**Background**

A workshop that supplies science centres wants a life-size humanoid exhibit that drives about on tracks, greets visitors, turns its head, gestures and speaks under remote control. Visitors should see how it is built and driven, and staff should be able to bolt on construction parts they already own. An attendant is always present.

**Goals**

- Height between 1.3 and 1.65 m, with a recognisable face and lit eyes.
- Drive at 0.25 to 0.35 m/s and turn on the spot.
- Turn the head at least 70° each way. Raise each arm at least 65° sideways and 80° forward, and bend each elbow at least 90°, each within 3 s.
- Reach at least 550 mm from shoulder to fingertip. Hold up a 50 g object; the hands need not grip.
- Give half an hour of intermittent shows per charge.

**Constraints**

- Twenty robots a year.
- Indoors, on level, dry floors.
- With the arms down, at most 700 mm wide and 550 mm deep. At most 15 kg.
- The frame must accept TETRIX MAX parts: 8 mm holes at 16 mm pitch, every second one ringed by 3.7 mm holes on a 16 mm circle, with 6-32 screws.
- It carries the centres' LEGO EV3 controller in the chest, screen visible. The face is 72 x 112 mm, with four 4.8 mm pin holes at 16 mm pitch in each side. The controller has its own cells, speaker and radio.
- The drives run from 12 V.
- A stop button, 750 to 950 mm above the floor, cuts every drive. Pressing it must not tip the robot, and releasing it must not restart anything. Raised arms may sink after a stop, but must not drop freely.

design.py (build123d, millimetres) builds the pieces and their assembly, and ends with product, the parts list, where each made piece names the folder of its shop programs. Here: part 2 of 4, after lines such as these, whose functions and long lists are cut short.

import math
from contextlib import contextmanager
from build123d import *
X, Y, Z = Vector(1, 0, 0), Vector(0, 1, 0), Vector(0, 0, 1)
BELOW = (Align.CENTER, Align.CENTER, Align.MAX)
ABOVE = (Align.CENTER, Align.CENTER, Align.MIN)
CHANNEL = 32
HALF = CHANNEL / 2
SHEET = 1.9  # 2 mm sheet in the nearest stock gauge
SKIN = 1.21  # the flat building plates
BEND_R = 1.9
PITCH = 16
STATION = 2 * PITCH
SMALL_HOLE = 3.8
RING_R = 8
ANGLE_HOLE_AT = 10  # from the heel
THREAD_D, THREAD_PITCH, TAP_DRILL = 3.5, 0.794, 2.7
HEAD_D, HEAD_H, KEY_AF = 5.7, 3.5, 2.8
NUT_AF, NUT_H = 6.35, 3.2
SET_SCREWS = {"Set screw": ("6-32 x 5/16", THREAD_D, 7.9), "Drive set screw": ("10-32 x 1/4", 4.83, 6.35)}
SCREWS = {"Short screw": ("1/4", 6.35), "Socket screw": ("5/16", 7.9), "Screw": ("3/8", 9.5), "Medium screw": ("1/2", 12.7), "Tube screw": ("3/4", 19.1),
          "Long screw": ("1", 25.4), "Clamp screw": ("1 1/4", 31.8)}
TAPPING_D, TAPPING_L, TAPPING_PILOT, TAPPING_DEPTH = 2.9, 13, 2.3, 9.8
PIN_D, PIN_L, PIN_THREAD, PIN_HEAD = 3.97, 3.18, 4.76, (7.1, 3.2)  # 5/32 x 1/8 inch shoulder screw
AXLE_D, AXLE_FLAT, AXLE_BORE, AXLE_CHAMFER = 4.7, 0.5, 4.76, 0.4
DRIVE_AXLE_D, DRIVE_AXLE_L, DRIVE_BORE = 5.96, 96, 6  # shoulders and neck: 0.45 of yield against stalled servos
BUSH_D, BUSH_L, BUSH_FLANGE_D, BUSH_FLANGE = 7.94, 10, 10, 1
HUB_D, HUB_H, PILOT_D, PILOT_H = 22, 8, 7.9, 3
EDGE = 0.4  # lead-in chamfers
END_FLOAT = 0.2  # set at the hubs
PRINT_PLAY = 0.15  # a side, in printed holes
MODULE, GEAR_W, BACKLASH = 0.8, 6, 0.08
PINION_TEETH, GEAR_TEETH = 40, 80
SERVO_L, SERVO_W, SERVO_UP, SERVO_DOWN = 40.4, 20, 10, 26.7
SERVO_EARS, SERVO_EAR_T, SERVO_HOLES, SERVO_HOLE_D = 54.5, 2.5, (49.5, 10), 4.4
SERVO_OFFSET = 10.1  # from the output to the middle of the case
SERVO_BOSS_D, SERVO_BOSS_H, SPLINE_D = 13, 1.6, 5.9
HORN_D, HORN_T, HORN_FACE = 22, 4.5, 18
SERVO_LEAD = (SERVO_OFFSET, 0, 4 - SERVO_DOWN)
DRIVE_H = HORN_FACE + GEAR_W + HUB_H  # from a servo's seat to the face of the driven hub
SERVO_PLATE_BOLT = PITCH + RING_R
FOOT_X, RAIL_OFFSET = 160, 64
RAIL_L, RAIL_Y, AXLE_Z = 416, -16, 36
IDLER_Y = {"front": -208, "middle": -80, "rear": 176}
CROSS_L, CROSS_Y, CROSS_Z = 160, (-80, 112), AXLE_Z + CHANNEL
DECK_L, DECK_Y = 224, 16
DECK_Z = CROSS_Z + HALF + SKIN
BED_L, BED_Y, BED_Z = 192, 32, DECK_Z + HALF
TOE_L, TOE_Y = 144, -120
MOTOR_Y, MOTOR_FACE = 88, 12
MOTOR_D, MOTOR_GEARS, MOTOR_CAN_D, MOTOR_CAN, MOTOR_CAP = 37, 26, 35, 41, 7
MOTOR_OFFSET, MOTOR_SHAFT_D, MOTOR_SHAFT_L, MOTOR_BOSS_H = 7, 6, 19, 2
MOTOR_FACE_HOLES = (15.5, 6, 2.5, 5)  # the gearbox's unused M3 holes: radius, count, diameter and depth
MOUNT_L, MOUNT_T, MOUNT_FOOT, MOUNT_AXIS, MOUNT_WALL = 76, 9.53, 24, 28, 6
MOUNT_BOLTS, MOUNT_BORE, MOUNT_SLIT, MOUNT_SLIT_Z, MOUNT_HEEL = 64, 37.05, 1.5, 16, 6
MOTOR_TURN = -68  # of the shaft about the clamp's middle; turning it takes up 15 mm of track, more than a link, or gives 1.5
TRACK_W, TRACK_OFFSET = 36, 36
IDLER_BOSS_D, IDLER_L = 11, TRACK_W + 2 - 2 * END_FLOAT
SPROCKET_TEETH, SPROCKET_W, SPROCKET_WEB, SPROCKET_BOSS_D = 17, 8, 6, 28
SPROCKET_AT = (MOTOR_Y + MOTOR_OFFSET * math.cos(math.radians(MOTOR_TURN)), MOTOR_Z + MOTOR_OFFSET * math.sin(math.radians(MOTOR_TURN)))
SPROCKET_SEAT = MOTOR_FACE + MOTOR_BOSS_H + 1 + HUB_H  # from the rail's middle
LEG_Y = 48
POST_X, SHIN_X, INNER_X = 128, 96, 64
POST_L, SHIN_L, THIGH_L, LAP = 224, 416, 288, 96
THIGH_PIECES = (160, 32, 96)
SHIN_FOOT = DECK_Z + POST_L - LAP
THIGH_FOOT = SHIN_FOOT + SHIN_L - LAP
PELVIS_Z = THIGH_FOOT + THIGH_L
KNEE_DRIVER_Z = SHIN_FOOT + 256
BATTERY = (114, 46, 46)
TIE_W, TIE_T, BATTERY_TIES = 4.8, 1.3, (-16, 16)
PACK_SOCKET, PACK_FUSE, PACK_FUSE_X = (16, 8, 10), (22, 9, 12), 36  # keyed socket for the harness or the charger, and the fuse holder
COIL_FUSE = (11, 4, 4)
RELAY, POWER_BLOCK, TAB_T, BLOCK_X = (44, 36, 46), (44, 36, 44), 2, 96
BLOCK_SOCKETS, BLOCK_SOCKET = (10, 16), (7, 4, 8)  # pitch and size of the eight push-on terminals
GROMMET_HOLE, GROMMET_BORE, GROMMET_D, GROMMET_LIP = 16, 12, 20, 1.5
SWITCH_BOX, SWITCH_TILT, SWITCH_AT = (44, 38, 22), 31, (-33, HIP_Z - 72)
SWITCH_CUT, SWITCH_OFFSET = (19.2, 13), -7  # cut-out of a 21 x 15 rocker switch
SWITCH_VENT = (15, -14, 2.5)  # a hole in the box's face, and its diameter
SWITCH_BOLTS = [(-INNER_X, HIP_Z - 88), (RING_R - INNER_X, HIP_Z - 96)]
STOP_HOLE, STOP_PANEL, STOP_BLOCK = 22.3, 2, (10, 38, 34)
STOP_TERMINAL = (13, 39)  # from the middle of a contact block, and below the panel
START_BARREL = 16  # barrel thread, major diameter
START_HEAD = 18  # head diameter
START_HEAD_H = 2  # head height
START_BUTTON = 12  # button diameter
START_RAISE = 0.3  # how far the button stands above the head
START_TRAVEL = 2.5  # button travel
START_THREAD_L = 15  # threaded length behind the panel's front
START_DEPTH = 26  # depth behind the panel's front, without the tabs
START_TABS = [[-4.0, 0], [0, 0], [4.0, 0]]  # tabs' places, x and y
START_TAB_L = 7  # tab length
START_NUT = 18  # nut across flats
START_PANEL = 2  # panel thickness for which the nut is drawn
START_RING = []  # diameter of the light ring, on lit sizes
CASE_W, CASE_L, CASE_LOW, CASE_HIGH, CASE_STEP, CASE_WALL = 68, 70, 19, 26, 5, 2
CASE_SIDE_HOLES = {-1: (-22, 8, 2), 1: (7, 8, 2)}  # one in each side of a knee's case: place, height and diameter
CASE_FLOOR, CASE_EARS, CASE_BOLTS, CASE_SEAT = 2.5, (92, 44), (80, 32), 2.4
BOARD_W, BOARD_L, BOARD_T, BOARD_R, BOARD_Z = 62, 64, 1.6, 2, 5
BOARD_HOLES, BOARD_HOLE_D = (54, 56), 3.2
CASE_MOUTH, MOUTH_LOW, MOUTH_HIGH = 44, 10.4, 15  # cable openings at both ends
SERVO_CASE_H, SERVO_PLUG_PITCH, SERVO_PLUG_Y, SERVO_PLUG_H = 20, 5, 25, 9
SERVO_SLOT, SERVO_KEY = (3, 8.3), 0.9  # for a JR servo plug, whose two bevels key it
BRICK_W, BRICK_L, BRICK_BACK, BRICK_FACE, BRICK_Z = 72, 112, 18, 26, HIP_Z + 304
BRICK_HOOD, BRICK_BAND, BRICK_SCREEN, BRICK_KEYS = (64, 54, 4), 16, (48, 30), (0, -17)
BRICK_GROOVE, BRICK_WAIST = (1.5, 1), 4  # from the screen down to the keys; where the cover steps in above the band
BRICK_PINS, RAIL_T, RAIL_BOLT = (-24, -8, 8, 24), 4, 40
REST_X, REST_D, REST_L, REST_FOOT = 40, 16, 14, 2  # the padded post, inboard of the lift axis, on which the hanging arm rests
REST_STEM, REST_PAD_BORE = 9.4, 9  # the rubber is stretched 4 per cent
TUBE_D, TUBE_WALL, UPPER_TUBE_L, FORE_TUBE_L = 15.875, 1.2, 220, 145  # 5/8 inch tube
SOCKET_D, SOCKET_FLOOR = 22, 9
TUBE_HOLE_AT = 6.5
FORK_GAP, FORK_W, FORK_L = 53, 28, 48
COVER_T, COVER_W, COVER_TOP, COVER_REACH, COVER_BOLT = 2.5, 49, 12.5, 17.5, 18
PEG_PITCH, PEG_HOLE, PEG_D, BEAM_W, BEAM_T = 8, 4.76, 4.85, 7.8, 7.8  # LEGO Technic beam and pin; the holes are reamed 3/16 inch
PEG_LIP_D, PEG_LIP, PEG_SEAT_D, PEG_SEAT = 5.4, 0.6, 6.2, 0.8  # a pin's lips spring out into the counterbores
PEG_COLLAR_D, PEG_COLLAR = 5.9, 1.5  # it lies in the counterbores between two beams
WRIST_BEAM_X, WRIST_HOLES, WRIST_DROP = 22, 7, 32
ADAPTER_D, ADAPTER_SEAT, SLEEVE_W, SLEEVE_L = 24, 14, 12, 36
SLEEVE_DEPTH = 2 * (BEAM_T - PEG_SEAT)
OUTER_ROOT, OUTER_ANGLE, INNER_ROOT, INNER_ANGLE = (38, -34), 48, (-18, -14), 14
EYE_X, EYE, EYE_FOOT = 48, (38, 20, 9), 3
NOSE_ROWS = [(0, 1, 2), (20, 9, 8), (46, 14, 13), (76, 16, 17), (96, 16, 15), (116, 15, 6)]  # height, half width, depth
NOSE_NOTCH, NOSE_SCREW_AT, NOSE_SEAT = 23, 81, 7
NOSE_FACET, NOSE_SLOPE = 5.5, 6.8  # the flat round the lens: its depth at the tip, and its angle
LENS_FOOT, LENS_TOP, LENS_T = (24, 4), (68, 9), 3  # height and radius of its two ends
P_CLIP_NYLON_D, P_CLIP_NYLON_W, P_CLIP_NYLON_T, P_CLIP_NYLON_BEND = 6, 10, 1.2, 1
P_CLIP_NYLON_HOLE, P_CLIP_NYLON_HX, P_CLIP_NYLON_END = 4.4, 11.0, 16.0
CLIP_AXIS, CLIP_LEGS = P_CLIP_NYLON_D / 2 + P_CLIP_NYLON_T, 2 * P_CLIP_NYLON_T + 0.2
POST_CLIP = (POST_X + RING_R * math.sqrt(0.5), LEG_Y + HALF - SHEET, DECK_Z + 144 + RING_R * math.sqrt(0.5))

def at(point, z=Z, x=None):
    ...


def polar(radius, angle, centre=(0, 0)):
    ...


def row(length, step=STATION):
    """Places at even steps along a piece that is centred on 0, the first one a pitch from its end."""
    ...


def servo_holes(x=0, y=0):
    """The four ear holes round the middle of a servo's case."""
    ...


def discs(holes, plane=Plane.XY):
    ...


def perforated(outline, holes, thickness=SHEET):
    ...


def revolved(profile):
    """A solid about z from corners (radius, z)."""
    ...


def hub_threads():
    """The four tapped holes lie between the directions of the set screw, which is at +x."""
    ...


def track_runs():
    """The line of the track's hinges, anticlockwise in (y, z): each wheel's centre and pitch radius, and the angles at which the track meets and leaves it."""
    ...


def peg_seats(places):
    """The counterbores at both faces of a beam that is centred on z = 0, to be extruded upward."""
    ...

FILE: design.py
def make_claw_finger():
    """Flat in xy; the shank runs along +x from the two peg holes, and the point curls to -y."""
    with BuildPart() as finger:
        with BuildSketch() as outline:
            with BuildLine():
                Polyline((31, -10), (-4, -8), (-4, 8), (35, 9), (55, -10))
                ThreePointArc((55, -10), (58, -33), (55, -56))
                Line((55, -56), (53, -56))
                ThreePointArc((53, -56), (45, -27), (31, -10))
            make_face()
            fillet(outline.vertices().group_by(Axis.X)[0], 3)
            with Locations((0, -PEG_PITCH / 2), (0, PEG_PITCH / 2), (49, -16)):
                Circle(PEG_HOLE / 2, mode=Mode.SUBTRACT)
        extrude(amount=BEAM_T / 2, both=True)
        extrude(peg_seats([(0, -PEG_PITCH / 2), (0, PEG_PITCH / 2)]), amount=PEG_SEAT, mode=Mode.SUBTRACT)
        for way in (-1, 1):
            with BuildSketch(Plane.XY.offset(way * BEAM_T / 2)):
                with Locations((20, 0)):
                    RectangleRounded(22, 7, 1)
            extrude(amount=-way * 2.5, mode=Mode.SUBTRACT)
            with BuildSketch(Plane.XY.offset(way * BEAM_T / 2)):  # grooves along the knuckle
                with Locations([(*polar(4 * k, -44, (36, 3)),) for k in range(5)]):
                    Rectangle(1.4, 6, rotation=-44)
            extrude(amount=-way * 0.8, mode=Mode.SUBTRACT)
    return finger.part


def finger_pegs():
    """Upper and lower peg of the outer fingers, then of the inner ones, from the wrist beam's lowest hole."""
    return [polar(k * PEG_PITCH / 2, 90 - OUTER_ANGLE, OUTER_ROOT) for k in (1, -1)], [polar(k * PEG_PITCH / 2, 90 + INNER_ANGLE, INNER_ROOT) for k in (1, -1)]


def make_claw_palm():
    outer, inner = finger_pegs()
    p = PEG_PITCH
    beams = [((-2 * p, 0), (3 * p, 0)), ((-p, -p), (4 * p, -p)), ((-p, -2 * p), (3 * p, -2 * p)), ((0, p), (0, 0)), ((2 * p, -2 * p), outer[1]), ((4 * p, -p), outer[0]), outer,
             ((-2 * p, 0), inner[0]), inner, (inner[1], (-p, -2 * p)), (inner[0], (-p, -p))]
    holes = [(0, p), *outer, *inner, (3 * p, -3 * p), (35, -20)] + [(i * p, -k * p) for k, span in enumerate((range(-2, 4), range(-1, 5), range(-1, 4))) for i in span]
    with BuildPart() as palm:
        with BuildSketch():
            for a, b in beams:
                SlotCenterPoint(((a[0] + b[0]) / 2, (a[1] + b[1]) / 2), b, p + 0.6)
            Polygon((2 * p, -2 * p), outer[1], outer[0], (4 * p, -p), align=None)
            Polygon((-2 * p, 0), inner[0], inner[1], (-p, -2 * p), (-p, 0), align=None)
            with Locations(holes):
                Circle(PEG_HOLE / 2, mode=Mode.SUBTRACT)
        extrude(amount=BEAM_T / 2, both=True)
        extrude(peg_seats(holes), amount=PEG_SEAT, mode=Mode.SUBTRACT)
    return palm.part


def make_wrist_beam():
    with BuildPart() as beam:
        with BuildSketch():
            with Locations((0, (WRIST_HOLES - 1) * PEG_PITCH / 2)):
                SlotCenterToCenter((WRIST_HOLES - 1) * PEG_PITCH, BEAM_W, rotation=90)
                with GridLocations(0, PEG_PITCH, 1, WRIST_HOLES):
                    Circle(PEG_HOLE / 2, mode=Mode.SUBTRACT)
        extrude(amount=BEAM_T / 2, both=True)
        extrude(peg_seats([(0, k * PEG_PITCH) for k in range(WRIST_HOLES)]), amount=PEG_SEAT, mode=Mode.SUBTRACT)
    return beam.part


def make_wrist_adapter():
    """A round base, saddled on the forearm's tube about z, with a ribbed sleeve for the beam at +x."""
    back = WRIST_BEAM_X - SLEEVE_W / 2
    with BuildPart() as adapter:
        with BuildSketch(Plane.YZ.offset(ADAPTER_SEAT)):
            Circle(ADAPTER_D / 2)
        extrude(amount=TUBE_D / 4 - ADAPTER_SEAT)
        with Locations((WRIST_BEAM_X, 0, 0)):
            Box(SLEEVE_W, SLEEVE_DEPTH, SLEEVE_L)
        with Locations((ADAPTER_SEAT, 0, 0)):
            Box(back - ADAPTER_SEAT, SLEEVE_DEPTH, ADAPTER_D - 6, align=(Align.MIN, Align.CENTER, Align.CENTER))
        for z in (-4, 4):
            with BuildSketch(Plane.XY.offset(z)):
                Polygon((ADAPTER_SEAT, -ADAPTER_D / 2 + 1), (WRIST_BEAM_X - 2, -SLEEVE_DEPTH / 2), (WRIST_BEAM_X - 2, SLEEVE_DEPTH / 2), (ADAPTER_SEAT, ADAPTER_D / 2 - 1), align=None)
            extrude(amount=0.75, both=True)
        Cylinder(TUBE_D / 2, SLEEVE_L, mode=Mode.SUBTRACT)
        with Locations((0, 0, 2 * PRINT_PLAY - TUBE_HOLE_AT)):
            Cylinder(SOCKET_D / 2 + 2 * PRINT_PLAY, SLEEVE_L, align=BELOW, mode=Mode.SUBTRACT)
        with Locations((WRIST_BEAM_X, 0, 0)):
            Box(BEAM_W + 0.4, BEAM_T + 0.4, SLEEVE_L, mode=Mode.SUBTRACT)
        extrude(discs([(0, 0, SMALL_HOLE)], Plane.YZ), amount=ADAPTER_SEAT, mode=Mode.SUBTRACT)
        extrude(discs([(0, 0, HEAD_D + 0.7)], Plane.YZ.offset(ADAPTER_SEAT)), amount=WRIST_BEAM_X, mode=Mode.SUBTRACT)
        extrude(discs([(WRIST_BEAM_X, k * PEG_PITCH, PEG_HOLE) for k in (-1, 1)], Plane.XZ), amount=SLEEVE_DEPTH, both=True, mode=Mode.SUBTRACT)
    return adapter.part


def make_elbow_cover():
    """Closes the fork below the servo; it stands on z = 0 with its wall at +y."""
    with BuildPart() as cover:
        with Locations((0, COVER_REACH, 0)):
            Box(COVER_W, COVER_T, FORK_L - SHEET - COVER_TOP, align=(Align.CENTER, Align.MAX, Align.MIN))
        with BuildSketch():
            with Locations((0, -FORK_W / 2)):
                Rectangle(COVER_W, FORK_W / 2 + COVER_REACH, align=(Align.CENTER, Align.MIN))
            with Locations((0, -COVER_T)):
                Rectangle(SOCKET_D + 1, FORK_W, mode=Mode.SUBTRACT)
            with Locations((-COVER_BOLT, 0), (COVER_BOLT, 0)):
                Circle(SMALL_HOLE / 2, mode=Mode.SUBTRACT)
        extrude(amount=COVER_T)
    return cover.part


def make_elbow_plug():
    """Closes a channel's end at z = 0; its tab lies on the web, at -x."""
    room = HALF - SHEET
    with BuildPart() as plug:
        with BuildSketch() as face:
            with Locations((-room, 0)):
                Rectangle(CHANNEL - SHEET, 2 * room - 0.4, align=(Align.MIN, Align.CENTER))
            chamfer(face.vertices().group_by(Axis.X)[0], BEND_R)
        extrude(amount=COVER_T)
        with Locations((-room, 0, 0)):
            Box(COVER_T, PITCH, PITCH - 2, align=(Align.MIN, Align.CENTER, Align.MIN))
        extrude(discs([(0, RING_R, SMALL_HOLE)], Plane.YZ), amount=-HALF, mode=Mode.SUBTRACT)
    return plug.part


def controller_rail(lip):
    """Lies on an upright's web at z = 0 and runs along y; the lip reaches round the upright's front, at -x."""
    with BuildPart() as rail:
        with BuildSketch():
            RectangleRounded(2 * PEG_PITCH, BRICK_L - 8, 4)
            with Locations([(0, y) for y in BRICK_PINS]):
                Circle(PEG_HOLE / 2, mode=Mode.SUBTRACT)
            with Locations((0, -RAIL_BOLT), (0, RAIL_BOLT)):
                Circle(SMALL_HOLE / 2, mode=Mode.SUBTRACT)
        extrude(amount=RAIL_T)
        extrude(discs([(0, y, PEG_SEAT_D) for y in BRICK_PINS]), amount=PEG_SEAT, mode=Mode.SUBTRACT)
        if lip:
            with BuildSketch():
                with Locations([(2 - PEG_PITCH, y) for y in (-RAIL_BOLT, RAIL_BOLT - 6)]):
                    Rectangle(HALF, PEG_PITCH, align=(Align.MAX, Align.CENTER))
            extrude(amount=RAIL_T - 1)
            with Locations((-HALF - 2, -8, 1)):
                Box(BEAM_W, BRICK_L - 8, PEG_PITCH, align=(Align.MAX, Align.CENTER, Align.MAX))
    return rail.part


def make_left_controller_rail():
    return controller_rail(False)


def make_right_controller_rail():
    return controller_rail(True)


def board_holes():
    return [(i * BOARD_HOLES[0] / 2, k * BOARD_HOLES[1] / 2) for i in (-1, 1) for k in (-1, 1)]


def case_bolts():
    return [(i * CASE_BOLTS[0] / 2, k * CASE_BOLTS[1] / 2) for i in (-1, 1) for k in (-1, 1)]


def make_driver_base():
    with BuildPart() as base:
        with BuildSketch():
            RectangleRounded(CASE_W, CASE_L, 3)
            RectangleRounded(*CASE_EARS, 3)
            with Locations(case_bolts()):
                Circle(SMALL_HOLE / 2, mode=Mode.SUBTRACT)
        extrude(amount=CASE_FLOOR)
        with Locations(board_holes()):
            Cylinder(4.5, BOARD_Z, align=ABOVE)
            Cylinder(3.1, CASE_SEAT, align=ABOVE, mode=Mode.SUBTRACT)
            Cylinder(BOARD_HOLE_D / 2, BOARD_Z, align=ABOVE, mode=Mode.SUBTRACT)
    return base.part


def make_driver_lid():
    """Stepped: the high half, at +y, covers the terminals."""
    with BuildPart() as lid:
        for wall, mode in ((0, Mode.ADD), (CASE_WALL, Mode.SUBTRACT)):
            with BuildSketch(Plane.XY.offset(CASE_FLOOR)):
                RectangleRounded(CASE_W - 2 * wall, CASE_L - 2 * wall, 3 - wall)
            extrude(amount=CASE_LOW - CASE_FLOOR - wall, mode=mode)
            with BuildSketch(Plane.XY.offset(CASE_FLOOR)):
                with Locations((0, CASE_STEP + wall)):
                    RectangleRounded(CASE_W - 2 * wall, CASE_L / 2 - CASE_STEP - 2 * wall, 3 - wall, align=(Align.CENTER, Align.MIN))
            extrude(amount=CASE_HIGH - CASE_FLOOR - wall, mode=mode)
        for x, y in board_holes():
            with Locations((x, y, BOARD_Z + BOARD_T)):
                Cylinder(3.4, (CASE_HIGH if y > 0 else CASE_LOW) - BOARD_Z - BOARD_T - 1, align=ABOVE)
                Cylinder(TAPPING_PILOT / 2, TAPPING_DEPTH, align=ABOVE, mode=Mode.SUBTRACT)
        for way, height in ((-1, MOUTH_LOW), (1, MOUTH_HIGH)):
            with Locations((0, way * (CASE_L - CASE_WALL) / 2, BOARD_Z + BOARD_T)):
                Box(CASE_MOUTH, CASE_WALL, height, align=ABOVE, mode=Mode.SUBTRACT)
        for way, hole in CASE_SIDE_HOLES.items():
            extrude(discs([hole], Plane.YZ.offset(way * CASE_W / 2)), amount=-way * CASE_WALL, mode=Mode.SUBTRACT)
        with Locations((0, -12, CASE_LOW)):  # vents
            with GridLocations(6, 0, 7, 1):
                Box(2, 22, CASE_WALL, align=BELOW, mode=Mode.SUBTRACT)
    return lid.part


def make_servo_lid():
    """The servos' plugs stand out through a row of keyed slots, and go in with the lid on."""
    width, length = SERVO_SLOT
    with BuildPart() as lid:
        for wall, mode in ((0, Mode.ADD), (CASE_WALL, Mode.SUBTRACT)):
            with BuildSketch(Plane.XY.offset(CASE_FLOOR)):
                RectangleRounded(CASE_W - 2 * wall, CASE_L - 2 * wall, 3 - wall)
            extrude(amount=SERVO_CASE_H - CASE_FLOOR - wall, mode=mode)
        with Locations([(x, y, BOARD_Z + BOARD_T) for x, y in board_holes()]):
            Cylinder(3.4, SERVO_CASE_H - BOARD_Z - BOARD_T - 1, align=ABOVE)
            Cylinder(TAPPING_PILOT / 2, TAPPING_DEPTH, align=ABOVE, mode=Mode.SUBTRACT)
        with Locations((0, (CASE_WALL - CASE_L) / 2, BOARD_Z + BOARD_T)):
            Box(CASE_MOUTH, CASE_WALL, MOUTH_LOW, align=ABOVE, mode=Mode.SUBTRACT)
        with BuildSketch(mode=Mode.PRIVATE) as slot:
            Rectangle(width, length)
            chamfer(slot.vertices().group_by(Axis.X)[0], SERVO_KEY)
        with BuildSketch(Plane.XY.offset(SERVO_CASE_H), mode=Mode.PRIVATE) as openings:
            with Locations([servo_plug_place(column) for column in range(-4, 5)]):
                add(slot.sketch)
            with Locations((0, -4)):  # vents
                with GridLocations(6, 0, 9, 1):
                    Rectangle(2, 30)
        extrude(openings.sketch, amount=-CASE_WALL, mode=Mode.SUBTRACT)
    return lid.part


def bare_board():
    with BuildSketch() as outline:
        RectangleRounded(BOARD_W, BOARD_L, BOARD_R)
    return perforated(outline.sketch, [(x, y, BOARD_HOLE_D) for x, y in board_holes()], BOARD_T)


def make_motor_board():
    return bare_board()


def make_servo_board():
    return bare_board()


def switch_box_bolts():
    """Where two small holes of the thigh's web lie under the tilted box."""
    return [(Vector(p) - Vector(SWITCH_AT)).rotate(Axis.Z, -SWITCH_TILT) for p in SWITCH_BOLTS]


def make_switch_box():
    """Its back lies on z = 0, with an ear at -x; the switch snaps into the end at -y, and the wires leave at +y."""
    width, length, depth = SWITCH_BOX
    with BuildPart() as box:
        Box(width, length, depth, align=BELOW)
        fillet(box.edges().filter_by(Axis.Y), 1.5)
        with BuildSketch():
            with Locations((-width / 2, -3)):
                RectangleRounded(36, 22, 3)
            with Locations(switch_box_bolts()):
                Circle(SMALL_HOLE / 2, mode=Mode.SUBTRACT)
        extrude(amount=-CASE_WALL)
        with Locations((0, 0, -depth / 2)):
            Box(width - 2 * CASE_WALL, length - 2 * CASE_WALL, depth - 2 * CASE_WALL, mode=Mode.SUBTRACT)
            with Locations((SWITCH_OFFSET, -length / 2, 0)):
                Box(SWITCH_CUT[0], 3 * CASE_WALL, SWITCH_CUT[1], mode=Mode.SUBTRACT)
            with Locations((width / 2 - 8, length / 2, 0)):
                Cylinder(4, 3 * CASE_WALL, rotation=(90, 0, 0), mode=Mode.SUBTRACT)
        extrude(discs([SWITCH_VENT]), amount=-depth, mode=Mode.SUBTRACT)
    return box.part


def lens_outline(play=0):
    with BuildSketch() as outline:
        (low, small), (high, large) = LENS_FOOT, LENS_TOP
        a = math.degrees(math.asin((large - small) / (high - low)))
        with BuildLine():
            foot = CenterArc((0, low), small + play, 180 + a, 180 - 2 * a)
            top = CenterArc((0, high), large + play, -a, 180 + 2 * a)
            Line(foot @ 1, top @ 0)
            Line(top @ 1, foot @ 0)
        make_face()
    return outline.sketch


def make_nose():
    """A pointed shield along +y from its tip, its back on z = 0, notched between two horns."""
    top, horn, _ = NOSE_ROWS[-1]
    with BuildPart() as nose:
        for height, half_width, depth in NOSE_ROWS:
            with BuildSketch(Plane.XZ.offset(-height)):
                Ellipse(half_width, depth + 1)
        loft()
        split(bisect_by=Plane.XY)
        split(bisect_by=Plane((0, 0, NOSE_FACET), z_dir=Z.rotate(Axis.X, NOSE_SLOPE)), keep=Keep.BOTTOM)
        with BuildSketch() as notch:
            Polygon((0, top - NOSE_NOTCH), (horn - 2, top + 1), (2 - horn, top + 1), align=None)
            fillet(notch.vertices().sort_by(Axis.Y)[0], 1.5)
        extrude(amount=25, both=True, mode=Mode.SUBTRACT)
        extrude(Plane.XY.offset(NOSE_SEAT) * lens_outline(2 * PRINT_PLAY), amount=25, mode=Mode.SUBTRACT)
        extrude(discs([(k * RING_R, NOSE_SCREW_AT, TAPPING_PILOT) for k in (-1, 1)]), amount=TAPPING_DEPTH, mode=Mode.SUBTRACT)
    return nose.part


def make_nose_lens():
    with BuildPart() as lens:
        extrude(lens_outline(), amount=LENS_T)
    return lens.part


# ---------------------------------------------------------------- bought pieces

def make_screw(length):
    with BuildPart() as screw:
        Cylinder(HEAD_D / 2, HEAD_H, align=ABOVE)
        Cylinder(THREAD_D / 2, length, align=BELOW)
        with BuildSketch(Plane.XY.offset(HEAD_H)):
            RegularPolygon(KEY_AF / 2, 6, major_radius=False)
        extrude(amount=-2, mode=Mode.SUBTRACT)
    return screw.part


def make_drive_pin():
    """A shoulder screw; its shoulder seats on z = 0."""
    with BuildPart() as pin:
        Cylinder(THREAD_D / 2, PIN_THREAD, align=BELOW)
        Cylinder(PIN_D / 2, PIN_L, align=ABOVE)
        with Locations((0, 0, PIN_L)):
            Cylinder(PIN_HEAD[0] / 2, PIN_HEAD[1], align=ABOVE)
        with BuildSketch(Plane.XY.offset(PIN_L + PIN_HEAD[1])):
            RegularPolygon(1, 6, major_radius=False)
        extrude(amount=-2, mode=Mode.SUBTRACT)
    return pin.part


def make_rest_pad():
    return revolved([(REST_PAD_BORE / 2, REST_FOOT), (REST_D / 2, REST_FOOT), (REST_D / 2, REST_L), (REST_PAD_BORE / 2, REST_L)])


def make_nut():
    with BuildPart() as nut:
        with BuildSketch():
            RegularPolygon(NUT_AF / 2, 6, major_radius=False)
            Circle(THREAD_D / 2, mode=Mode.SUBTRACT)
        extrude(amount=NUT_H)
    return nut.part


def make_set_screw(d, length):
    with BuildPart() as screw:
        Cylinder(d / 2, length, align=BELOW)
        chamfer(screw.edges().group_by(Axis.Z)[0], d / 5)
        with BuildSketch():
            RegularPolygon(d / 4, 6, major_radius=False)
        extrude(amount=-2, mode=Mode.SUBTRACT)
    return screw.part


def make_tapping_screw():
    r = TAPPING_D / 2
    return revolved([(0, -TAPPING_L), (0.3, -TAPPING_L), (r, 2.3 - TAPPING_L), (r, 0), (2.75, 0), (2.75, 1.4), (1.8, 2.4), (0, 2.4)])


def make_bush():
    """The flange stands on z = 0."""
    return revolved([(AXLE_BORE / 2, -BUSH_L), (BUSH_D / 2, -BUSH_L), (BUSH_D / 2, 0), (BUSH_FLANGE_D / 2, 0), (BUSH_FLANGE_D / 2, BUSH_FLANGE), (AXLE_BORE / 2, BUSH_FLANGE)])


def make_peg(holes):
    """A hollow friction pin through this many beams, with a slit lip at each end and a collar one beam from the end at -z."""
    end = holes * BEAM_T / 2
    with BuildPart() as peg:
        with BuildSketch(Plane.XZ):
            half = [(PEG_D / 2, end - PEG_LIP), (PEG_LIP_D / 2, end - PEG_LIP), (PEG_HOLE / 2 - 0.1, end), (1.5, end)]
            Polygon(*[(r, -z) for r, z in reversed(half)], *half, align=None)
        revolve(axis=Axis.Z)
        with BuildSketch(Plane.XY.offset(BEAM_T - end)):
            Circle(PEG_COLLAR_D / 2)
            Circle(PEG_D / 2 - 0.5, mode=Mode.SUBTRACT)
        extrude(amount=PEG_COLLAR / 2, both=True)
        with Locations((0, 0, -end), (0, 0, end)):
            Box(1.2, PEG_LIP_D, BEAM_T, mode=Mode.SUBTRACT)
    return peg.part


def make_servo_case():
    """The ears lie on z = 0, the output turns about z, and the lead leaves at +x."""
    with BuildPart() as case:
        with Locations((-SERVO_OFFSET, 0, -SERVO_DOWN)):
            Box(SERVO_L, SERVO_W, SERVO_UP + SERVO_DOWN, align=ABOVE)
        fillet(case.edges().filter_by(Axis.Z), 1)
        with BuildSketch():
            with Locations((-SERVO_OFFSET, 0)):
                RectangleRounded(SERVO_EARS, SERVO_W, 1.6)
                with GridLocations(*SERVO_HOLES, 2, 2):
                    Circle(SERVO_HOLE_D / 2, mode=Mode.SUBTRACT)
        extrude(amount=SERVO_EAR_T)
        with Locations((0, 0, SERVO_UP)):
            Cylinder(SERVO_BOSS_D / 2, SERVO_BOSS_H, align=ABOVE)
            with Locations((-8, 0, 0)):
                Cylinder(5, SERVO_BOSS_H, align=ABOVE)
        with Locations((0, 0, SERVO_UP + SERVO_BOSS_H)):
            Hole(SPLINE_D / 2 + 0.03, 8)
        with Locations(SERVO_LEAD):
            Box(3, 4.5, 2, mode=Mode.SUBTRACT)
    return case.part


def make_servo_horn():
    """The output shaft with its round horn, tapped to the hole pattern."""
    with BuildPart() as horn:
        with Locations((0, 0, HORN_FACE)):
            Cylinder(HORN_D / 2, HORN_T, align=BELOW)
            chamfer(horn.edges().group_by(Axis.Z)[-1], EDGE)
            Cylinder(4.5, HORN_FACE - SERVO_UP - SERVO_BOSS_H - 0.1, align=BELOW)
            Cylinder(SPLINE_D / 2, HORN_FACE - SERVO_UP - SERVO_BOSS_H + 7.9, align=BELOW)
            with PolarLocations(RING_R, 4):
                Hole(THREAD_D / 2, HORN_T)
            Hole(2.9, 1.5)
    return horn.part


def make_gear_motor():
    """The gearbox's face is z = 0; the shaft turns about z, off the middle toward +x."""
    with BuildPart() as motor:
        with Locations((-MOTOR_OFFSET, 0, 0)):
            Cylinder(MOTOR_D / 2, MOTOR_GEARS, align=BELOW)
            Cylinder(MOTOR_CAN_D / 2, MOTOR_GEARS + MOTOR_CAN, align=BELOW)
        chamfer(motor.edges().group_by(Axis.Z)[0], 1)
        radius, count, d, depth = MOTOR_FACE_HOLES
        extrude(discs([(*polar(radius, 360 * (k + 0.5) / count, (-MOTOR_OFFSET, 0)), d) for k in range(count)]), amount=-depth, mode=Mode.SUBTRACT)
        Cylinder(6, MOTOR_BOSS_H, align=ABOVE)
        Cylinder(MOTOR_SHAFT_D / 2 + 0.02, 16, mode=Mode.SUBTRACT)
    return motor.part


def make_motor_cap():
    with BuildPart() as cap:
        with Locations((-MOTOR_OFFSET, 0, -MOTOR_GEARS - MOTOR_CAN)):
            Cylinder(MOTOR_CAN_D / 2 - 1.5, MOTOR_CAP, align=BELOW)
        fillet(cap.edges().group_by(Axis.Z)[0], 2)
    return cap.part


def make_motor_shaft():
    with BuildPart() as shaft:
        with Locations((0, 0, MOTOR_SHAFT_L)):
            Cylinder(MOTOR_SHAFT_D / 2 - 0.01, MOTOR_SHAFT_L + 7.9, align=BELOW)
            chamfer(shaft.edges().group_by(Axis.Z)[-1], 0.5)
            with Locations((MOTOR_SHAFT_D / 2 - AXLE_FLAT, 0, 0)):
                Box(2, MOTOR_SHAFT_D, MOTOR_SHAFT_L - MOTOR_BOSS_H - 1, align=(Align.MIN, Align.CENTER, Align.MAX), mode=Mode.SUBTRACT)
    return shaft.part


def brick_keys(play=0):
    with BuildSketch() as keys:
        with Locations(BRICK_KEYS):
            RectangleRounded(26 + play, 26 + play, 5, rotation=45)
            SlotOverall(42 + play, 11 + play)
        with Locations((-21, -1)):
            RectangleRounded(15 + play, 6 + play, 2)
    return keys.sketch


def brick_groove(face):
    """In the face at this height."""
    with BuildSketch(Plane.XY.offset(face)) as groove:
        with Locations(BRICK_KEYS):
            Rectangle(BRICK_GROOVE[0], (BRICK_L - BRICK_HOOD[1]) / 2 - BRICK_KEYS[1], align=(Align.CENTER, Align.MIN))
    return groove.sketch


def make_controller_body():
    """The EV3 brick's grey chassis, with the display's hood and the lower band; its pin holes lie in z = 0."""
    with BuildPart() as body:
        with Locations((0, 0, -BRICK_BACK)):
            Box(BRICK_W, BRICK_L, BRICK_BACK + 6, align=ABOVE)
        fillet(body.edges().filter_by(Axis.Z), 3)
        with BuildSketch():
            with Locations((0, BRICK_L / 2)):
                RectangleRounded(*BRICK_HOOD[:2], 3, align=(Align.CENTER, Align.MAX))
        extrude(amount=BRICK_FACE + BRICK_HOOD[2])
        chamfer(body.edges().group_by(Axis.Z)[-1], 1.5)
        with Locations((0, -BRICK_L / 2, 0)):
            Box(BRICK_HOOD[0], BRICK_BAND, BRICK_FACE, align=(Align.CENTER, Align.MIN, Align.MIN))
        with Locations((0, (BRICK_L - BRICK_HOOD[1]) / 2, BRICK_FACE + BRICK_HOOD[2])):
            Box(BRICK_SCREEN[0] + 4, BRICK_SCREEN[1] + 2, 2, align=BELOW, mode=Mode.SUBTRACT)
        extrude(brick_groove(BRICK_FACE + BRICK_HOOD[2]), amount=-BRICK_GROOVE[1], mode=Mode.SUBTRACT)
        with Locations([(0, k * BRICK_L / 2, 12) for k in (-1, 1)]):  # four inputs below, four outputs above
            with GridLocations(14, 0, 4, 1):
                Box(10, 20, 9, mode=Mode.SUBTRACT)
        with Locations([(k * BRICK_W / 2, y, 0) for k in (-1, 1) for y in BRICK_PINS]):
            Cylinder(PEG_HOLE / 2, 3 * PEG_PITCH, rotation=(0, 90, 0), mode=Mode.SUBTRACT)
        with Locations([(k * (INNER_X - HALF - 3 * BEAM_T), y, 0) for k in (-1, 1) for y in BRICK_PINS]):  # room for the pins' lips
            Cylinder(PEG_SEAT_D / 2, 2 * PEG_SEAT, rotation=(0, 90, 0), mode=Mode.SUBTRACT)
    return body.part


def make_controller_cover():
    with BuildPart() as cover:
        with BuildSketch(Plane.XY.offset(6)):
            with Locations((0, BRICK_BAND - BRICK_L / 2)):
                Rectangle(BRICK_W, 74, align=(Align.CENTER, Align.MIN))
            with Locations((0, BRICK_L / 2)):
                RectangleRounded(*BRICK_HOOD[:2], 3, align=(Align.CENTER, Align.MAX), mode=Mode.SUBTRACT)
        extrude(amount=BRICK_FACE - 6)
        chamfer(cover.edges().group_by(Axis.Z)[-1].filter_by(Axis.Y).filter_by(lambda e: e.length > 70), 2.5)
        extrude(Plane.XY.offset(BRICK_FACE) * brick_keys(0.4), amount=-2, mode=Mode.SUBTRACT)
        extrude(brick_groove(BRICK_FACE), amount=-BRICK_GROOVE[1], mode=Mode.SUBTRACT)
        with Locations([(k * BRICK_W / 2, BRICK_BAND - BRICK_L / 2, 0) for k in (-1, 1)]):
            Box(BRICK_W - BRICK_HOOD[0], 2 * BRICK_WAIST, BRICK_FACE, align=ABOVE, mode=Mode.SUBTRACT)
    return cover.part


def make_controller_keys():
    with BuildPart() as keys:
        extrude(Plane.XY.offset(BRICK_FACE - 2) * brick_keys().faces().sort_by(SortBy.AREA)[-1], amount=3.5)
        with BuildSketch(Plane.XY.offset(BRICK_FACE + 1.5)):  # the gaps between the five keys
            with Locations(BRICK_KEYS):
                Rectangle(50, 1, rotation=45)
                Rectangle(50, 1, rotation=-45)
                RectangleRounded(12, 12, 2)
                RectangleRounded(10, 10, 1.5, mode=Mode.SUBTRACT)
        extrude(amount=-1.2, mode=Mode.SUBTRACT)
    return keys.part


def make_controller_back_key():
    with BuildPart() as key:
        extrude(Plane.XY.offset(BRICK_FACE - 2) * brick_keys().faces().sort_by(SortBy.AREA)[0], amount=3.5)
    return key.part


def make_controller_bezel():
    with BuildPart() as bezel:
        with Locations((0, (BRICK_L - BRICK_HOOD[1]) / 2, BRICK_FACE + BRICK_HOOD[2] - 2)):
            Box(BRICK_SCREEN[0] + 4, BRICK_SCREEN[1] + 2, 1.5, align=ABOVE)
            Box(BRICK_SCREEN[0] - 4, BRICK_SCREEN[1] - 1, 1.5, align=ABOVE, mode=Mode.SUBTRACT)
    return bezel.part


def make_controller_screen():
    with BuildPart() as screen:
        with Locations((0, (BRICK_L - BRICK_HOOD[1]) / 2, BRICK_FACE + BRICK_HOOD[2] - 2)):
            Box(BRICK_SCREEN[0] - 4, BRICK_SCREEN[1] - 1, 1.2, align=ABOVE)
    return screen.part

def make_eye_housing():
    """An oval marker lamp on an oval foot, which has two tapped holes; six diodes stand in its reflector."""
    with BuildPart() as eye:
        with BuildSketch():
            Ellipse(RING_R + 4, EYE[1] / 2 - 2)
        extrude(amount=EYE_FOOT)
        for z, shrink in ((EYE_FOOT, 2.5), (EYE_FOOT + 3, 0.5), (EYE_FOOT + EYE[2], 0)):
            with BuildSketch(Plane.XY.offset(z)):
                Ellipse(EYE[0] / 2 - shrink, EYE[1] / 2 - shrink)
        loft()
        with BuildSketch(Plane.XY.offset(EYE_FOOT + EYE[2])):
            Ellipse(EYE[0] / 2 - 2, EYE[1] / 2 - 2)
        extrude(amount=-4, mode=Mode.SUBTRACT)
        with Locations([(x, y, EYE_FOOT + EYE[2] - 4) for x, y in ((-11, 0), (-4, 3), (-4, -3), (4, 3), (4, -3), (11, 0))]):
            Cylinder(2.2, 2, align=ABOVE)
        extrude(discs([(k * RING_R, 0, THREAD_D) for k in (-1, 1)]), amount=6.5, mode=Mode.SUBTRACT)
    return eye.part


def make_eye_lens():
    with BuildPart() as lens:
        for z, shrink in ((-1.5, 2), (0, 2), (2, 5)):
            with BuildSketch(Plane.XY.offset(EYE_FOOT + EYE[2] + z)):
                Ellipse(EYE[0] / 2 - shrink, EYE[1] / 2 - shrink)
        loft(ruled=True)
    return lens.part


def make_battery():
    with BuildPart() as battery:
        Box(*BATTERY, align=ABOVE)
        fillet(battery.edges().filter_by(Axis.Z), 11)
        fillet(battery.edges().group_by(Axis.Z)[-1], 2)
        with Locations((0, 0, BATTERY[2])):
            Box(*PACK_SOCKET, align=ABOVE)
            with GridLocations(PACK_SOCKET[0] / 2, 0, 2, 1):
                Cylinder(2, PACK_SOCKET[2], align=ABOVE, mode=Mode.SUBTRACT)
            with Locations((PACK_FUSE_X, 0, 0)):
                Box(*PACK_FUSE, align=ABOVE)
    return battery.part


def cable_tie(inside, width, thickness):
    """A strap drawn round this outline, with its head at +x."""
    with BuildPart() as tie:
        with BuildSketch():
            add(inside)
            offset(amount=thickness)
            add(inside, mode=Mode.SUBTRACT)
        extrude(amount=width / 2, both=True)
        with Locations((inside.bounding_box().max.X, 0, 0)):
            Box(width + 0.8, width + 3.2, width + 3.1, align=(Align.MIN, Align.CENTER, Align.CENTER))
    return tie.part


def make_battery_tie():
    with BuildSketch() as bundle:
        Rectangle(BATTERY[2] + SKIN, BATTERY[1])
        fillet(bundle.vertices().group_by(Axis.X)[-1], 2)
    return cable_tie(bundle.sketch, TIE_W, TIE_T)


def make_arm_tie():
    with BuildSketch() as bundle:
        Circle(TUBE_D / 2)
        with Locations((-TUBE_D / 2, 0)):
            Circle(3)
    return cable_tie(bundle.sketch, 2.5, 1)


def make_grommet():
    r, out = GROMMET_HOLE / 2, GROMMET_D / 2
    return revolved([(GROMMET_BORE / 2, -GROMMET_LIP), (out, -GROMMET_LIP), (out, 0), (r, 0), (r, SKIN), (out, SKIN), (out, SKIN + GROMMET_LIP), (GROMMET_BORE / 2, SKIN + GROMMET_LIP)])


def make_p_clip_nylon_band():
    r, b = P_CLIP_NYLON_D / 2 + P_CLIP_NYLON_T / 2, P_CLIP_NYLON_BEND + P_CLIP_NYLON_T / 2  # to the middle of the band: the loop, the upper leg's bend
    zl, zu = r + P_CLIP_NYLON_T / 2, 1.5 * P_CLIP_NYLON_T + 0.2
    fall = math.asin((zl - zu - b) / (r + b))
    xb = (r + b) * math.cos(fall)
    deg = math.degrees(fall)
    with BuildPart() as band:
        with BuildLine(Plane.XZ) as path:
            Line((P_CLIP_NYLON_END, P_CLIP_NYLON_T / 2), (0, P_CLIP_NYLON_T / 2))
            CenterArc((0, zl), r, -90, -270 - deg)
            CenterArc((xb, zu + b), b, 180 - deg, 90 + deg)
            Line((xb, zu), (P_CLIP_NYLON_END, zu))
        with BuildSketch(Plane(origin=(P_CLIP_NYLON_END, 0, P_CLIP_NYLON_T / 2), x_dir=(0, 1, 0), z_dir=(-1, 0, 0))):
            Rectangle(P_CLIP_NYLON_W, P_CLIP_NYLON_T)
        sweep(path=path.line)
        with Locations((P_CLIP_NYLON_HX, 0)):
            Cylinder(P_CLIP_NYLON_HOLE / 2, 10, mode=Mode.SUBTRACT)
        fillet(band.edges().filter_by(Axis.Z).group_by(Axis.X)[-1], 0.4 * P_CLIP_NYLON_W)  # the legs' rounded ends
    return band.part


def tabbed_block(size):
    """A potted unit that stands on z = 0, with a fixing tab at each end."""
    with BuildPart() as unit:
        Box(*size, align=ABOVE)
        fillet(unit.edges().filter_by(Axis.Z), 2)
        with BuildSketch():
            SlotCenterToCenter(2 * SERVO_PLATE_BOLT, 10, rotation=90)
            with Locations((0, -SERVO_PLATE_BOLT), (0, SERVO_PLATE_BOLT)):
                Circle(SMALL_HOLE / 2, mode=Mode.SUBTRACT)
        extrude(amount=TAB_T)
        with Locations((0, 0, size[2])):  # sockets for push-on terminals
            with GridLocations(*BLOCK_SOCKETS, 4, 2):
                Box(*BLOCK_SOCKET, align=BELOW, mode=Mode.SUBTRACT)
    return unit.part


def make_relay():
    """The relay in its box; the coil's fuse stands out of the side at -x."""
    with BuildPart() as relay:
        add(tabbed_block(RELAY))
        with Locations(Plane((-RELAY[0] / 2, 0, RELAY[2] / 2), Y, -X)):
            Box(*COIL_FUSE, align=ABOVE)
    return relay.part


def make_power_block():
    return tabbed_block(POWER_BLOCK)


def make_switch_housing():
    """The rim lies on z = 0; wedges at both ends snap behind the panel."""
    with BuildPart() as housing:
        Box(21, 15, 2, align=ABOVE)
        Box(SWITCH_CUT[0] - 0.3, SWITCH_CUT[1] - 0.3, 12.5, align=BELOW)
        with BuildSketch(Plane.XZ):
            end = SWITCH_CUT[0] / 2 - 0.2
            Polygon((end, -CASE_WALL), (end + 0.75, -CASE_WALL - 0.1), (end, -8), align=None)
            mirror(about=Plane.YZ)
        extrude(amount=2.8, both=True)
        with Locations((0, 0, -12.5), (7, 0, -12.5)):
            Box(0.8, 4.8, 7.5, align=BELOW)
        Box(SWITCH_CUT[0] - 2.3, SWITCH_CUT[1] - 1.7, 2, align=ABOVE, mode=Mode.SUBTRACT)
    return housing.part


def make_switch_rocker():
    with BuildPart() as rocker:
        with BuildSketch(Plane.XZ):
            Polygon((-8.3, 0), (8.3, 0), (7.8, 5.5), (0, 2.6), (-8.3, 2.3), align=None)
        extrude(amount=SWITCH_CUT[1] / 2 - 1, both=True)
    return rocker.part


def make_stop_body():
    """22 mm stop button: its collar lies on z = 0."""
    return revolved([(0, -13), (11, -13), (11, 0), (14.75, 0), (14.75, 11), (9.1, 11), (9.1, 10), (0, 10)])


def make_stop_head():
    with BuildPart() as head:
        with Locations((0, 0, 39)):
            Cylinder(15, 19, align=BELOW)
            fillet(head.edges().group_by(Axis.Z)[-1], 9)
            Cylinder(9, 29, align=BELOW)
    return head.part


def make_stop_nut():
    return revolved([(11, -STOP_PANEL), (11, -STOP_PANEL - 6), (14.5, -STOP_PANEL - 6), (14.5, -STOP_PANEL)])


def make_stop_contacts():
    """Two contact blocks side by side on their carrier."""
    with BuildPart() as contacts:
        with Locations((0, 0, -13)):
            Box(29.5, 29.5, 6, align=BELOW)
            Box(2 * STOP_BLOCK[0], *STOP_BLOCK[1:], align=BELOW)
        with Locations((0, 0, -STOP_TERMINAL[1])):
            with GridLocations(STOP_BLOCK[0], STOP_BLOCK[1], 2, 2):
                Box(4.5, STOP_BLOCK[1] - 2 * STOP_TERMINAL[0], 4.5, mode=Mode.SUBTRACT)
    return contacts.part


def make_start_body():
    with BuildPart() as body:
        with Locations((0, 0, START_HEAD_H / 2)):
            Cylinder(START_HEAD / 2, START_HEAD_H)
        chamfer(body.edges().sort_by(Axis.Z)[-1], 0.8)
        with Locations((0, 0, -START_THREAD_L / 2)):
            Cylinder(START_BARREL / 2, START_THREAD_L)
        with Locations((0, 0, -START_DEPTH / 2)):
            Cylinder(START_BARREL / 2 - 1, START_DEPTH)  # plastic switch block
        with Locations(*[(x, y, -START_DEPTH - START_TAB_L / 2) for x, y in START_TABS]):
            Box(0.5, 2.2 if START_BARREL < 14 else 2.8, START_TAB_L)
        with Locations(*[Location((x, y, -START_DEPTH - START_TAB_L + 2), (0, 90, 0)) for x, y in START_TABS]):
            Cylinder(0.6, 1, mode=Mode.SUBTRACT)
        for ring in START_RING:  # light ring round the button
            with Locations((0, 0, START_HEAD_H)):
                Cylinder(ring / 2, 0.5, mode=Mode.SUBTRACT)
        with Locations((0, 0, START_HEAD_H - 2.6 - START_TRAVEL)):
            Cylinder(START_BUTTON / 2 + 0.1, 9, align=(Align.CENTER, Align.CENTER, Align.MIN), mode=Mode.SUBTRACT)
    return body.part


def make_start_button():
    with BuildPart() as button:
        with Locations((0, 0, START_HEAD_H - 2.5)):
            Cylinder(START_BUTTON / 2, 2.5 + START_RAISE, align=(Align.CENTER, Align.CENTER, Align.MIN))
        fillet(button.edges().sort_by(Axis.Z)[-1], 0.25)
    return button.part


def make_start_nut():
    with BuildPart() as nut:
        with BuildSketch(Plane.XY.offset(-START_PANEL)):
            RegularPolygon(START_NUT / 2, 6, major_radius=False)
            Circle(START_BARREL / 2 + 0.04, mode=Mode.SUBTRACT)
        extrude(amount=-3)
    return nut.part


# ---------------------------------------------------------------- putting it together

class Kit:
    """Gathers each copy's place and body, the joins, the joints and the order of assembly."""

    def __init__(self):
        self.places, self.bodies, self.body = {}, {"frame": []}, "frame"
        self.order, self.joins, self.channels = [], [], []
        self.steps = self.order
        self.joints, self.stops, self.couples, self.drives, self.wheels, self.tools, self.cables = [], [], [], [], [], [], []

    def add(self, piece, place, body=None):
        self.places.setdefault(piece, []).append(place)
        name = f"{piece}-{len(self.places[piece])}"
        self.bodies.setdefault(body or self.body, []).append(name)
        return name

    def step(self, names, *moves):
        """The moves lead from the place outward."""
        self.steps.append({"put": names, "path": list(moves)} if moves and self.steps else {"put": names})

    def put(self, piece, place, *moves, body=None):
        name = self.add(piece, place, body)
        self.step([name], *moves)
        return name

    def put_all(self, piece, places, *moves):
        names = [self.add(piece, place) for place in places]
        self.step(names, *moves)
        return names

    @contextmanager
    def group(self, name, *moves):
        """What is put inside is built aside, and then goes in as one."""
        outer, self.steps = self.steps, []
        yield
        self.order.append({"group": name, "steps": self.steps})
        self.steps = outer
        self.steps.append({"put": [f"@{name}"], "path": list(moves)} if any("put" in step for step in outer) else {"put": [f"@{name}"]})

    @contextmanager
    def on(self, body):
        outer, self.body = self.body, body
        yield
        self.body = outer

    def channel(self, length, centre, along, opens, *moves):
        self.channels.append((Vector(centre), along, opens, length))
        return self.put(f"Channel {length}", at(centre, opens, along), *moves)

    def way_out(self, point, axis, clear):
        """A fastener backs off along its axis; inside a channel it then leaves by the open side."""
        for centre, along, opens, length in self.channels:
            off = point + axis - centre
            if abs(off.dot(along)) < length / 2 and max(abs(off.dot(opens)), abs(off.dot(opens.cross(along)))) < HALF:
                return [axis * CHANNEL] if axis.dot(opens) > 0.9 else [axis * clear, opens * CHANNEL]
        return [axis * clear]

    def screws(self, size, points, out, *moves):
        length = SCREWS[size][1] if size in SCREWS else TAPPING_L
        return self.put_all(size, [at(p, out) for p in points], *(moves or self.way_out(points[0], out, length + 0.5)))

    def bolts(self, points, out, grip, nut_way=None, nut_first=None):
        """Screws whose heads bear at these points, each with a lock nut behind the grip."""
        size = next(name for name, (_, length) in SCREWS.items() if length >= max(grip + NUT_H - 1e-6, SCREWS["Screw"][1]))
        seats = [p - out * grip for p in points]
        if nut_first:
            self.put_all("Nut", [at(p, -out) for p in seats], nut_first)
        self.screws(size, points, out)
        if not nut_first:
            clear = SCREWS[size][1] - grip + 0.3
            self.put_all("Nut", [at(p, -out) for p in seats], *([-out * 6, nut_way] if nut_way else self.way_out(seats[0], -out, clear)))

    def lap(self, stations, out, *ways, over=SHEET, under=SHEET):
        """Bolts two sheets that meet at these stations, through the small holes that lie the given ways from each."""
        self.bolts([Vector(p) + out * over + way * RING_R for p in stations for way in ways], out, over + under)

    def set_screw(self, hub_face, axis, flat, shaft=DRIVE_AXLE_D):
        piece = "Set screw" if shaft == AXLE_D else "Drive set screw"
        self.put(piece, at(hub_face - axis * HUB_H / 2 + flat * (shaft / 2 - AXLE_FLAT + SET_SCREWS[piece][2]), flat), flat * 12)

    def hub(self, face, axis, flat, *moves, shaft=DRIVE_AXLE_D):
        self.put("Axle hub" if shaft == AXLE_D else "Drive hub", at(face, axis, flat), *moves)
        self.set_screw(face, axis, flat, shaft)

    def bushes(self, axis, outer, inner, piece="Drive bush"):
        self.put(piece, at(outer, axis), axis * 12)
        self.put(piece, at(inner, -axis), -axis * 12)

    def clip(self, screw, way, sheet, *moves):
        """A cable clip on sheet that faces the front; way leads from its screw to its loop."""
        self.put("Cable clip", at(screw + way * P_CLIP_NYLON_HX, -Y, -way), *moves)
        self.bolts([screw - Y * CLIP_LEGS], -Y, CLIP_LEGS + sheet)

    def hinge(self, name, on, point, axis, span=None):
        self.joints.append({"name": name, "type": "hinge", "on": on, "moves": name, "at": Vector(point), "axis": axis, **({"range": span} if span else {})})

    def flat_piece(self, piece, seat, out, x, y, thickness=SHEET):
        """A sheet piece that lies on the seat with its own x and y these ways, whichever face is up."""
        z = x.cross(y)
        return self.put(piece, at(seat if z.dot(out) > 0 else seat + out * thickness, z, x), out * 10)

    def servo(self, kind, output, axis, nose, way, horn_body, horn_turn=None, nut_first=None, sheet=SHEET):
        """A servo whose ears sit on sheet; nose is the way from its case to its output.

        Its output is set so that the middle of its travel falls in the middle of its joint's range.
        """
        pair = [self.add(f"{kind} case", at(output, axis, nose)), self.add(f"{kind} horn", at(output, axis, horn_turn or nose), horn_body)]
        self.step(pair, way)
        self.bolts([output + nose * x + axis.cross(nose) * y + axis * SERVO_EAR_T for x, y, _ in servo_holes(-SERVO_OFFSET)], axis, SERVO_EAR_T + sheet, nut_first=nut_first)
        return pair

    def gears(self, name, joint, seat, axis, across, output, teeth, horn):
        """The gear between its hub and the spacer that centres it, and the pinion on the servo's horn. The hub's free holes lie across."""
        other = axis.cross(across)
        flat, face = hub_flat(axis, across), seat + axis * DRIVE_H
        with self.on(joint):
            with self.group(f"{name} gear", axis * 60):
                self.put("Drive hub", at(face, axis, flat))
                wheel = self.put("Gear" if teeth == GEAR_TEETH else "Pinion", at(seat + axis * HORN_FACE, axis, across), -axis * 10)
                self.put("Gear spacer", at(seat + axis * (BUSH_FLANGE + END_FLOAT), axis), -axis * 10)
                self.screws("Medium screw", [seat + axis * HORN_FACE + other * k * RING_R for k in (-1, 1)], -axis)
            self.set_screw(face, axis, flat)
        turn = pinion_turn(axis, across, output - seat, teeth)
        with self.on(f"{name} pinion"):
            pinion = self.put("Pinion", at(output + axis * HORN_FACE, axis, turn), axis * 20)
            self.screws("Screw", [output + axis * (HORN_FACE + GEAR_W) + turn * k * RING_R for k in (-1, 1)], axis)
        driven = next(j for j in self.joints if j["name"] == joint)
        self.hinge(f"{name} pinion", driven["on"], output, driven["axis"])
        self.couples.append({"follows": f"{name} pinion", "drive": joint, "ratio": -teeth / PINION_TEETH, "between": [pinion, wheel]})

    def cable(self, d, finish, *way):
        """The way lists corners, which are rounded; a body's name says what the corners after it move with."""
        body, corners = "frame", []
        for item in way:
            if isinstance(item, str):
                body = item
            else:
                corners.append((body, Vector(item)))
        runs = [b - a for (_, a), (_, b) in zip(corners, corners[1:])]
        rooms = [run.length * (0.9 if k in (0, len(runs) - 1) else 0.48) for k, run in enumerate(runs)]
        through = [[*corners[0], runs[0].normalized()]]
        for k, (body, corner) in enumerate(corners[1:-1]):
            reach, into, onward = min(10 * d, *rooms[k:k + 2]), runs[k].normalized(), runs[k + 1].normalized()
            through += [[body, corner - into * reach, into], [body, corner + onward * reach, onward]]
        self.cables.append({"d": d, "finish": finish, "through": through + [[*corners[-1], runs[-1].normalized()]]})

    def copies(self, piece, shape):
        return [place * shape for place in self.places[piece]]


def hub_flat(axis, across):
    """The way of a hub's set screw, between its holes: upward where it can be."""
    other = axis.cross(across)
    return (across + (other if other.Z > -0.5 else -other)).normalized()


def pinion_turn(axis, across, to_pinion, teeth):
    """The way of the pinion's first tooth, so that it meshes with a gear whose first tooth points across."""
    line = math.degrees(math.atan2(to_pinion.dot(axis.cross(across)), to_pinion.dot(across)))
    return across.rotate(Axis((0, 0, 0), axis), line + 180 + 180 / PINION_TEETH + line * teeth / PINION_TEETH)


def build_track(kit, name, rail_x, out):
    """Three idlers on the rail, the gear motor on its bed, and the track round them; out is the way from the rail to the track."""
    rail = Vector(rail_x, 0, 0)
    idlers = {}
    for place, y in IDLER_Y.items():
        middle = rail + Vector(0, y, AXLE_Z)
        kit.bushes(out, middle + out * HALF, middle - out * HALF, "Bush")
        with kit.on(f"{name} {place} idler"):
            kit.put("Axle", at(middle - out * 30, out, -Z), out * 60)
            kit.hub(middle - out * (HALF + BUSH_FLANGE + END_FLOAT + PILOT_H), out, -Z, -out * 16, shaft=AXLE_D)
            idlers[place] = kit.put("Idler", at(middle + out * TRACK_OFFSET, out, -Z), out * 60)
            kit.hub(middle + out * (TRACK_OFFSET + IDLER_L / 2 + END_FLOAT + HUB_H), out, -Z, out * 20, shaft=AXLE_D)
        kit.hinge(f"{name} {place} idler", "frame", middle, X)
    foot, shaft = rail + Vector(0, MOTOR_Y, BED_Z + HALF), rail + Vector(0, *SPROCKET_AT)
    _, _, meets, leaves = track_runs()[0]
    flat = Vector(0, *polar(1, (meets + leaves) / 2))
    mount = kit.put("Motor mount", at(foot, -X, -Y), Z * 20)
    face, offset = shaft + out * MOTOR_FACE, Y.rotate(Axis.X, MOTOR_TURN)
    motor = [kit.add("Gear motor", at(face, out, offset)), kit.add("Motor shaft", at(face, out, flat), name), kit.add("Motor cap", at(face, out, offset))]
    kit.step(motor, out * 90)
    for k, height in ((1, MOUNT_HEEL), (-1, MOUNT_FOOT)):
        kit.bolts([foot + Vector(0, k * MOUNT_BOLTS / 2, height)], Z, height + SHEET)
    kit.joins.append([mount, motor[0], "clamp"])
    with kit.on(name):
        seat = shaft + out * SPROCKET_SEAT
        kit.put("Drive hub", at(seat, out, flat), out * 25)
        kit.set_screw(seat, out, flat, MOTOR_SHAFT_D)
        sprocket = kit.put("Sprocket", at(shaft + out * TRACK_OFFSET, out, flat), out * 20)
        kit.screws("Medium screw", [seat + out * SPROCKET_WEB + flat * x + out.cross(flat) * y for x, y in hub_threads()[::2]], out)
    track = kit.add("Track", at(rail + out * TRACK_OFFSET, X, Y))
    kit.steps.append({"put": [track], "in_place": "wound"})  # it is laid round the wheels open, snapped shut, and tightened by turning the motor in its clamp
    kit.hinge(name, "frame", shaft, X)
    kit.drives.append({"joint": name, "by": motor[:2], "rated": 0.7, "peak": 2.2, "speed": 490})  # held to 0.3 m/s
    kit.couples += [{"follows": f"{name} {place} idler", "drive": name, "between": [sprocket, idler], "belt": track} for place, idler in idlers.items()]
    kit.wheels += [[f"{name} {place} idler", idlers[place]] for place in ("front", "rear")]


def build_foot(kit, side, s):
    rails = {"inner": s * (FOOT_X - RAIL_OFFSET), "outer": s * (FOOT_X + RAIL_OFFSET)}
    outward = {"inner": -X * s, "outer": X * s}
    kit.channel(CROSS_L, (s * FOOT_X, CROSS_Y[0], CROSS_Z), X, -Y)
    for x in rails.values():
        kit.channel(RAIL_L, (x, RAIL_Y, AXLE_Z), Y, -Z, -Z * 10)
    kit.channel(CROSS_L, (s * FOOT_X, CROSS_Y[1], CROSS_Z), X, Y, Z * 10)
    for y in CROSS_Y:
        kit.lap([(x, y, AXLE_Z + HALF) for x in rails.values()], -Z, X, -X)
    kit.put("Toe angle", at((s * FOOT_X, TOE_Y - ANGLE_HOLE_AT, AXLE_Z + HALF), Z, X), Z * 10)
    kit.bolts([Vector(x, TOE_Y, AXLE_Z + HALF + SHEET) for x in rails.values()], Z, 2 * SHEET)
    kit.put("Foot deck", at((s * FOOT_X, DECK_Y, DECK_Z - SKIN), Z, X), Z * 10)
    kit.lap([(x, CROSS_Y[0], DECK_Z - SKIN) for x in rails.values()], Z, X, -X, over=SKIN)
    for which, x in rails.items():
        kit.channel(BED_L, (x, BED_Y, BED_Z), Y, outward[which], Z * 10)
        kit.lap([(x, -LEG_Y, DECK_Z)], Z, Y, -Y, under=SKIN)
        kit.lap([(x, CROSS_Y[1], DECK_Z)], Z, Y, -Y, under=SKIN + SHEET)
    for end in (-1, 1):
        kit.channel(POST_L, (s * POST_X, end * LEG_Y, DECK_Z + POST_L / 2), Z, -Y * end, Z * 40)
        kit.lap([(s * (POST_X - HALF), end * LEG_Y, BED_Z)], -X * s, Y, -Y, Z, -Z)
    for which, x in rails.items():
        kit.put("Corner bracket", at((x, BED_Y - BED_L / 2 - BEND_R, BED_Z + HALF), -Z, -X), Z * 40)
        kit.lap([(x, -LEG_Y, BED_Z + HALF)], Z, Y, -Y)
        build_track(kit, f"{side} {which} track", x, outward[which])


def build_driver(kit, name, board, lid, seat, out, sheet=SHEET):
    """A board between base and lid, screwed from behind, and the case bolted to the frame."""
    across = Z.cross(out)
    with kit.group(name, out * 12):
        kit.put("Driver base", at(seat, out, across))
        kit.put(board, at(seat + out * BOARD_Z, out, across), out * 10)
        kit.put(lid, at(seat, out, across), out * 20)
        kit.screws("Tapping screw", [seat + across * x + Z * y + out * CASE_SEAT for x, y in board_holes()], -out)
    for x, y in case_bolts()[::3]:
        kit.bolts([seat + across * x + Z * y + out * CASE_FLOOR], out, CASE_FLOOR + sheet)


def build_leg(kit, side, s):
    out = X * s
    for end in (-1, 1):
        y, opens = end * LEG_Y, -Y * end
        kit.channel(SHIN_L, (s * SHIN_X, y, SHIN_FOOT + SHIN_L / 2), Z, opens, Z * 110)
        kit.lap([(s * (SHIN_X + HALF), y, SHIN_FOOT + z) for z in (HALF, LAP - HALF)], out, Y, -Y)
        kit.channel(THIGH_L, (s * INNER_X, y, THIGH_FOOT + THIGH_L / 2), Z, opens, Z * 110)
        kit.lap([(s * (SHIN_X - HALF), y, THIGH_FOOT + z) for z in (HALF, LAP - HALF)], -out, Y, -Y)
        lowest = THIGH_PIECES[0] if end < 0 else THIGH_L
        kit.channel(lowest, (s * POST_X, y, THIGH_FOOT + lowest / 2), Z, opens, Z * 110)
        kit.lap([(s * (SHIN_X + HALF), y, THIGH_FOOT + z) for z in (HALF, LAP - HALF)], out, Z, -Z)
    joint = Vector(s * POST_X, -LEG_Y - HALF + SHEET, THIGH_FOOT + THIGH_PIECES[0])
    kit.put("Splice", at(joint + Z * HALF, Y, Z), Z * 40)
    kit.channel(THIGH_PIECES[1], (s * POST_X, -LEG_Y, joint.Z + HALF), Z, Y, -Y * 40)
    kit.channel(THIGH_PIECES[2], (s * POST_X, -LEG_Y, PELVIS_Z - THIGH_PIECES[2] / 2), Z, Y, -Y * 40)
    kit.lap([joint + Z * (HALF + z) for z in row(LAP)], -Y, Z, -Z)
    kit.clip(Vector(s * POST_CLIP[0], *POST_CLIP[1:]), -out, SHEET, -Y * 40)
    tie = Vector(s * SHIN_X, LEG_Y + HALF, joint.Z - HALF)
    kit.put("Slat", at(tie, Y, X), Y * 10)
    kit.lap([tie - X * STATION, tie + X * STATION], Y, Z, over=SKIN)
    build_driver(kit, f"{side} motor driver", "Motor board", "Driver lid", Vector(s * (SHIN_X + HALF), 0, KNEE_DRIVER_Z), out)


def switch_plane():
    return Plane((SWITCH_AT[0], LEG_Y + HALF, SWITCH_AT[1]), X.rotate(Axis.Y, -SWITCH_TILT), -Y)
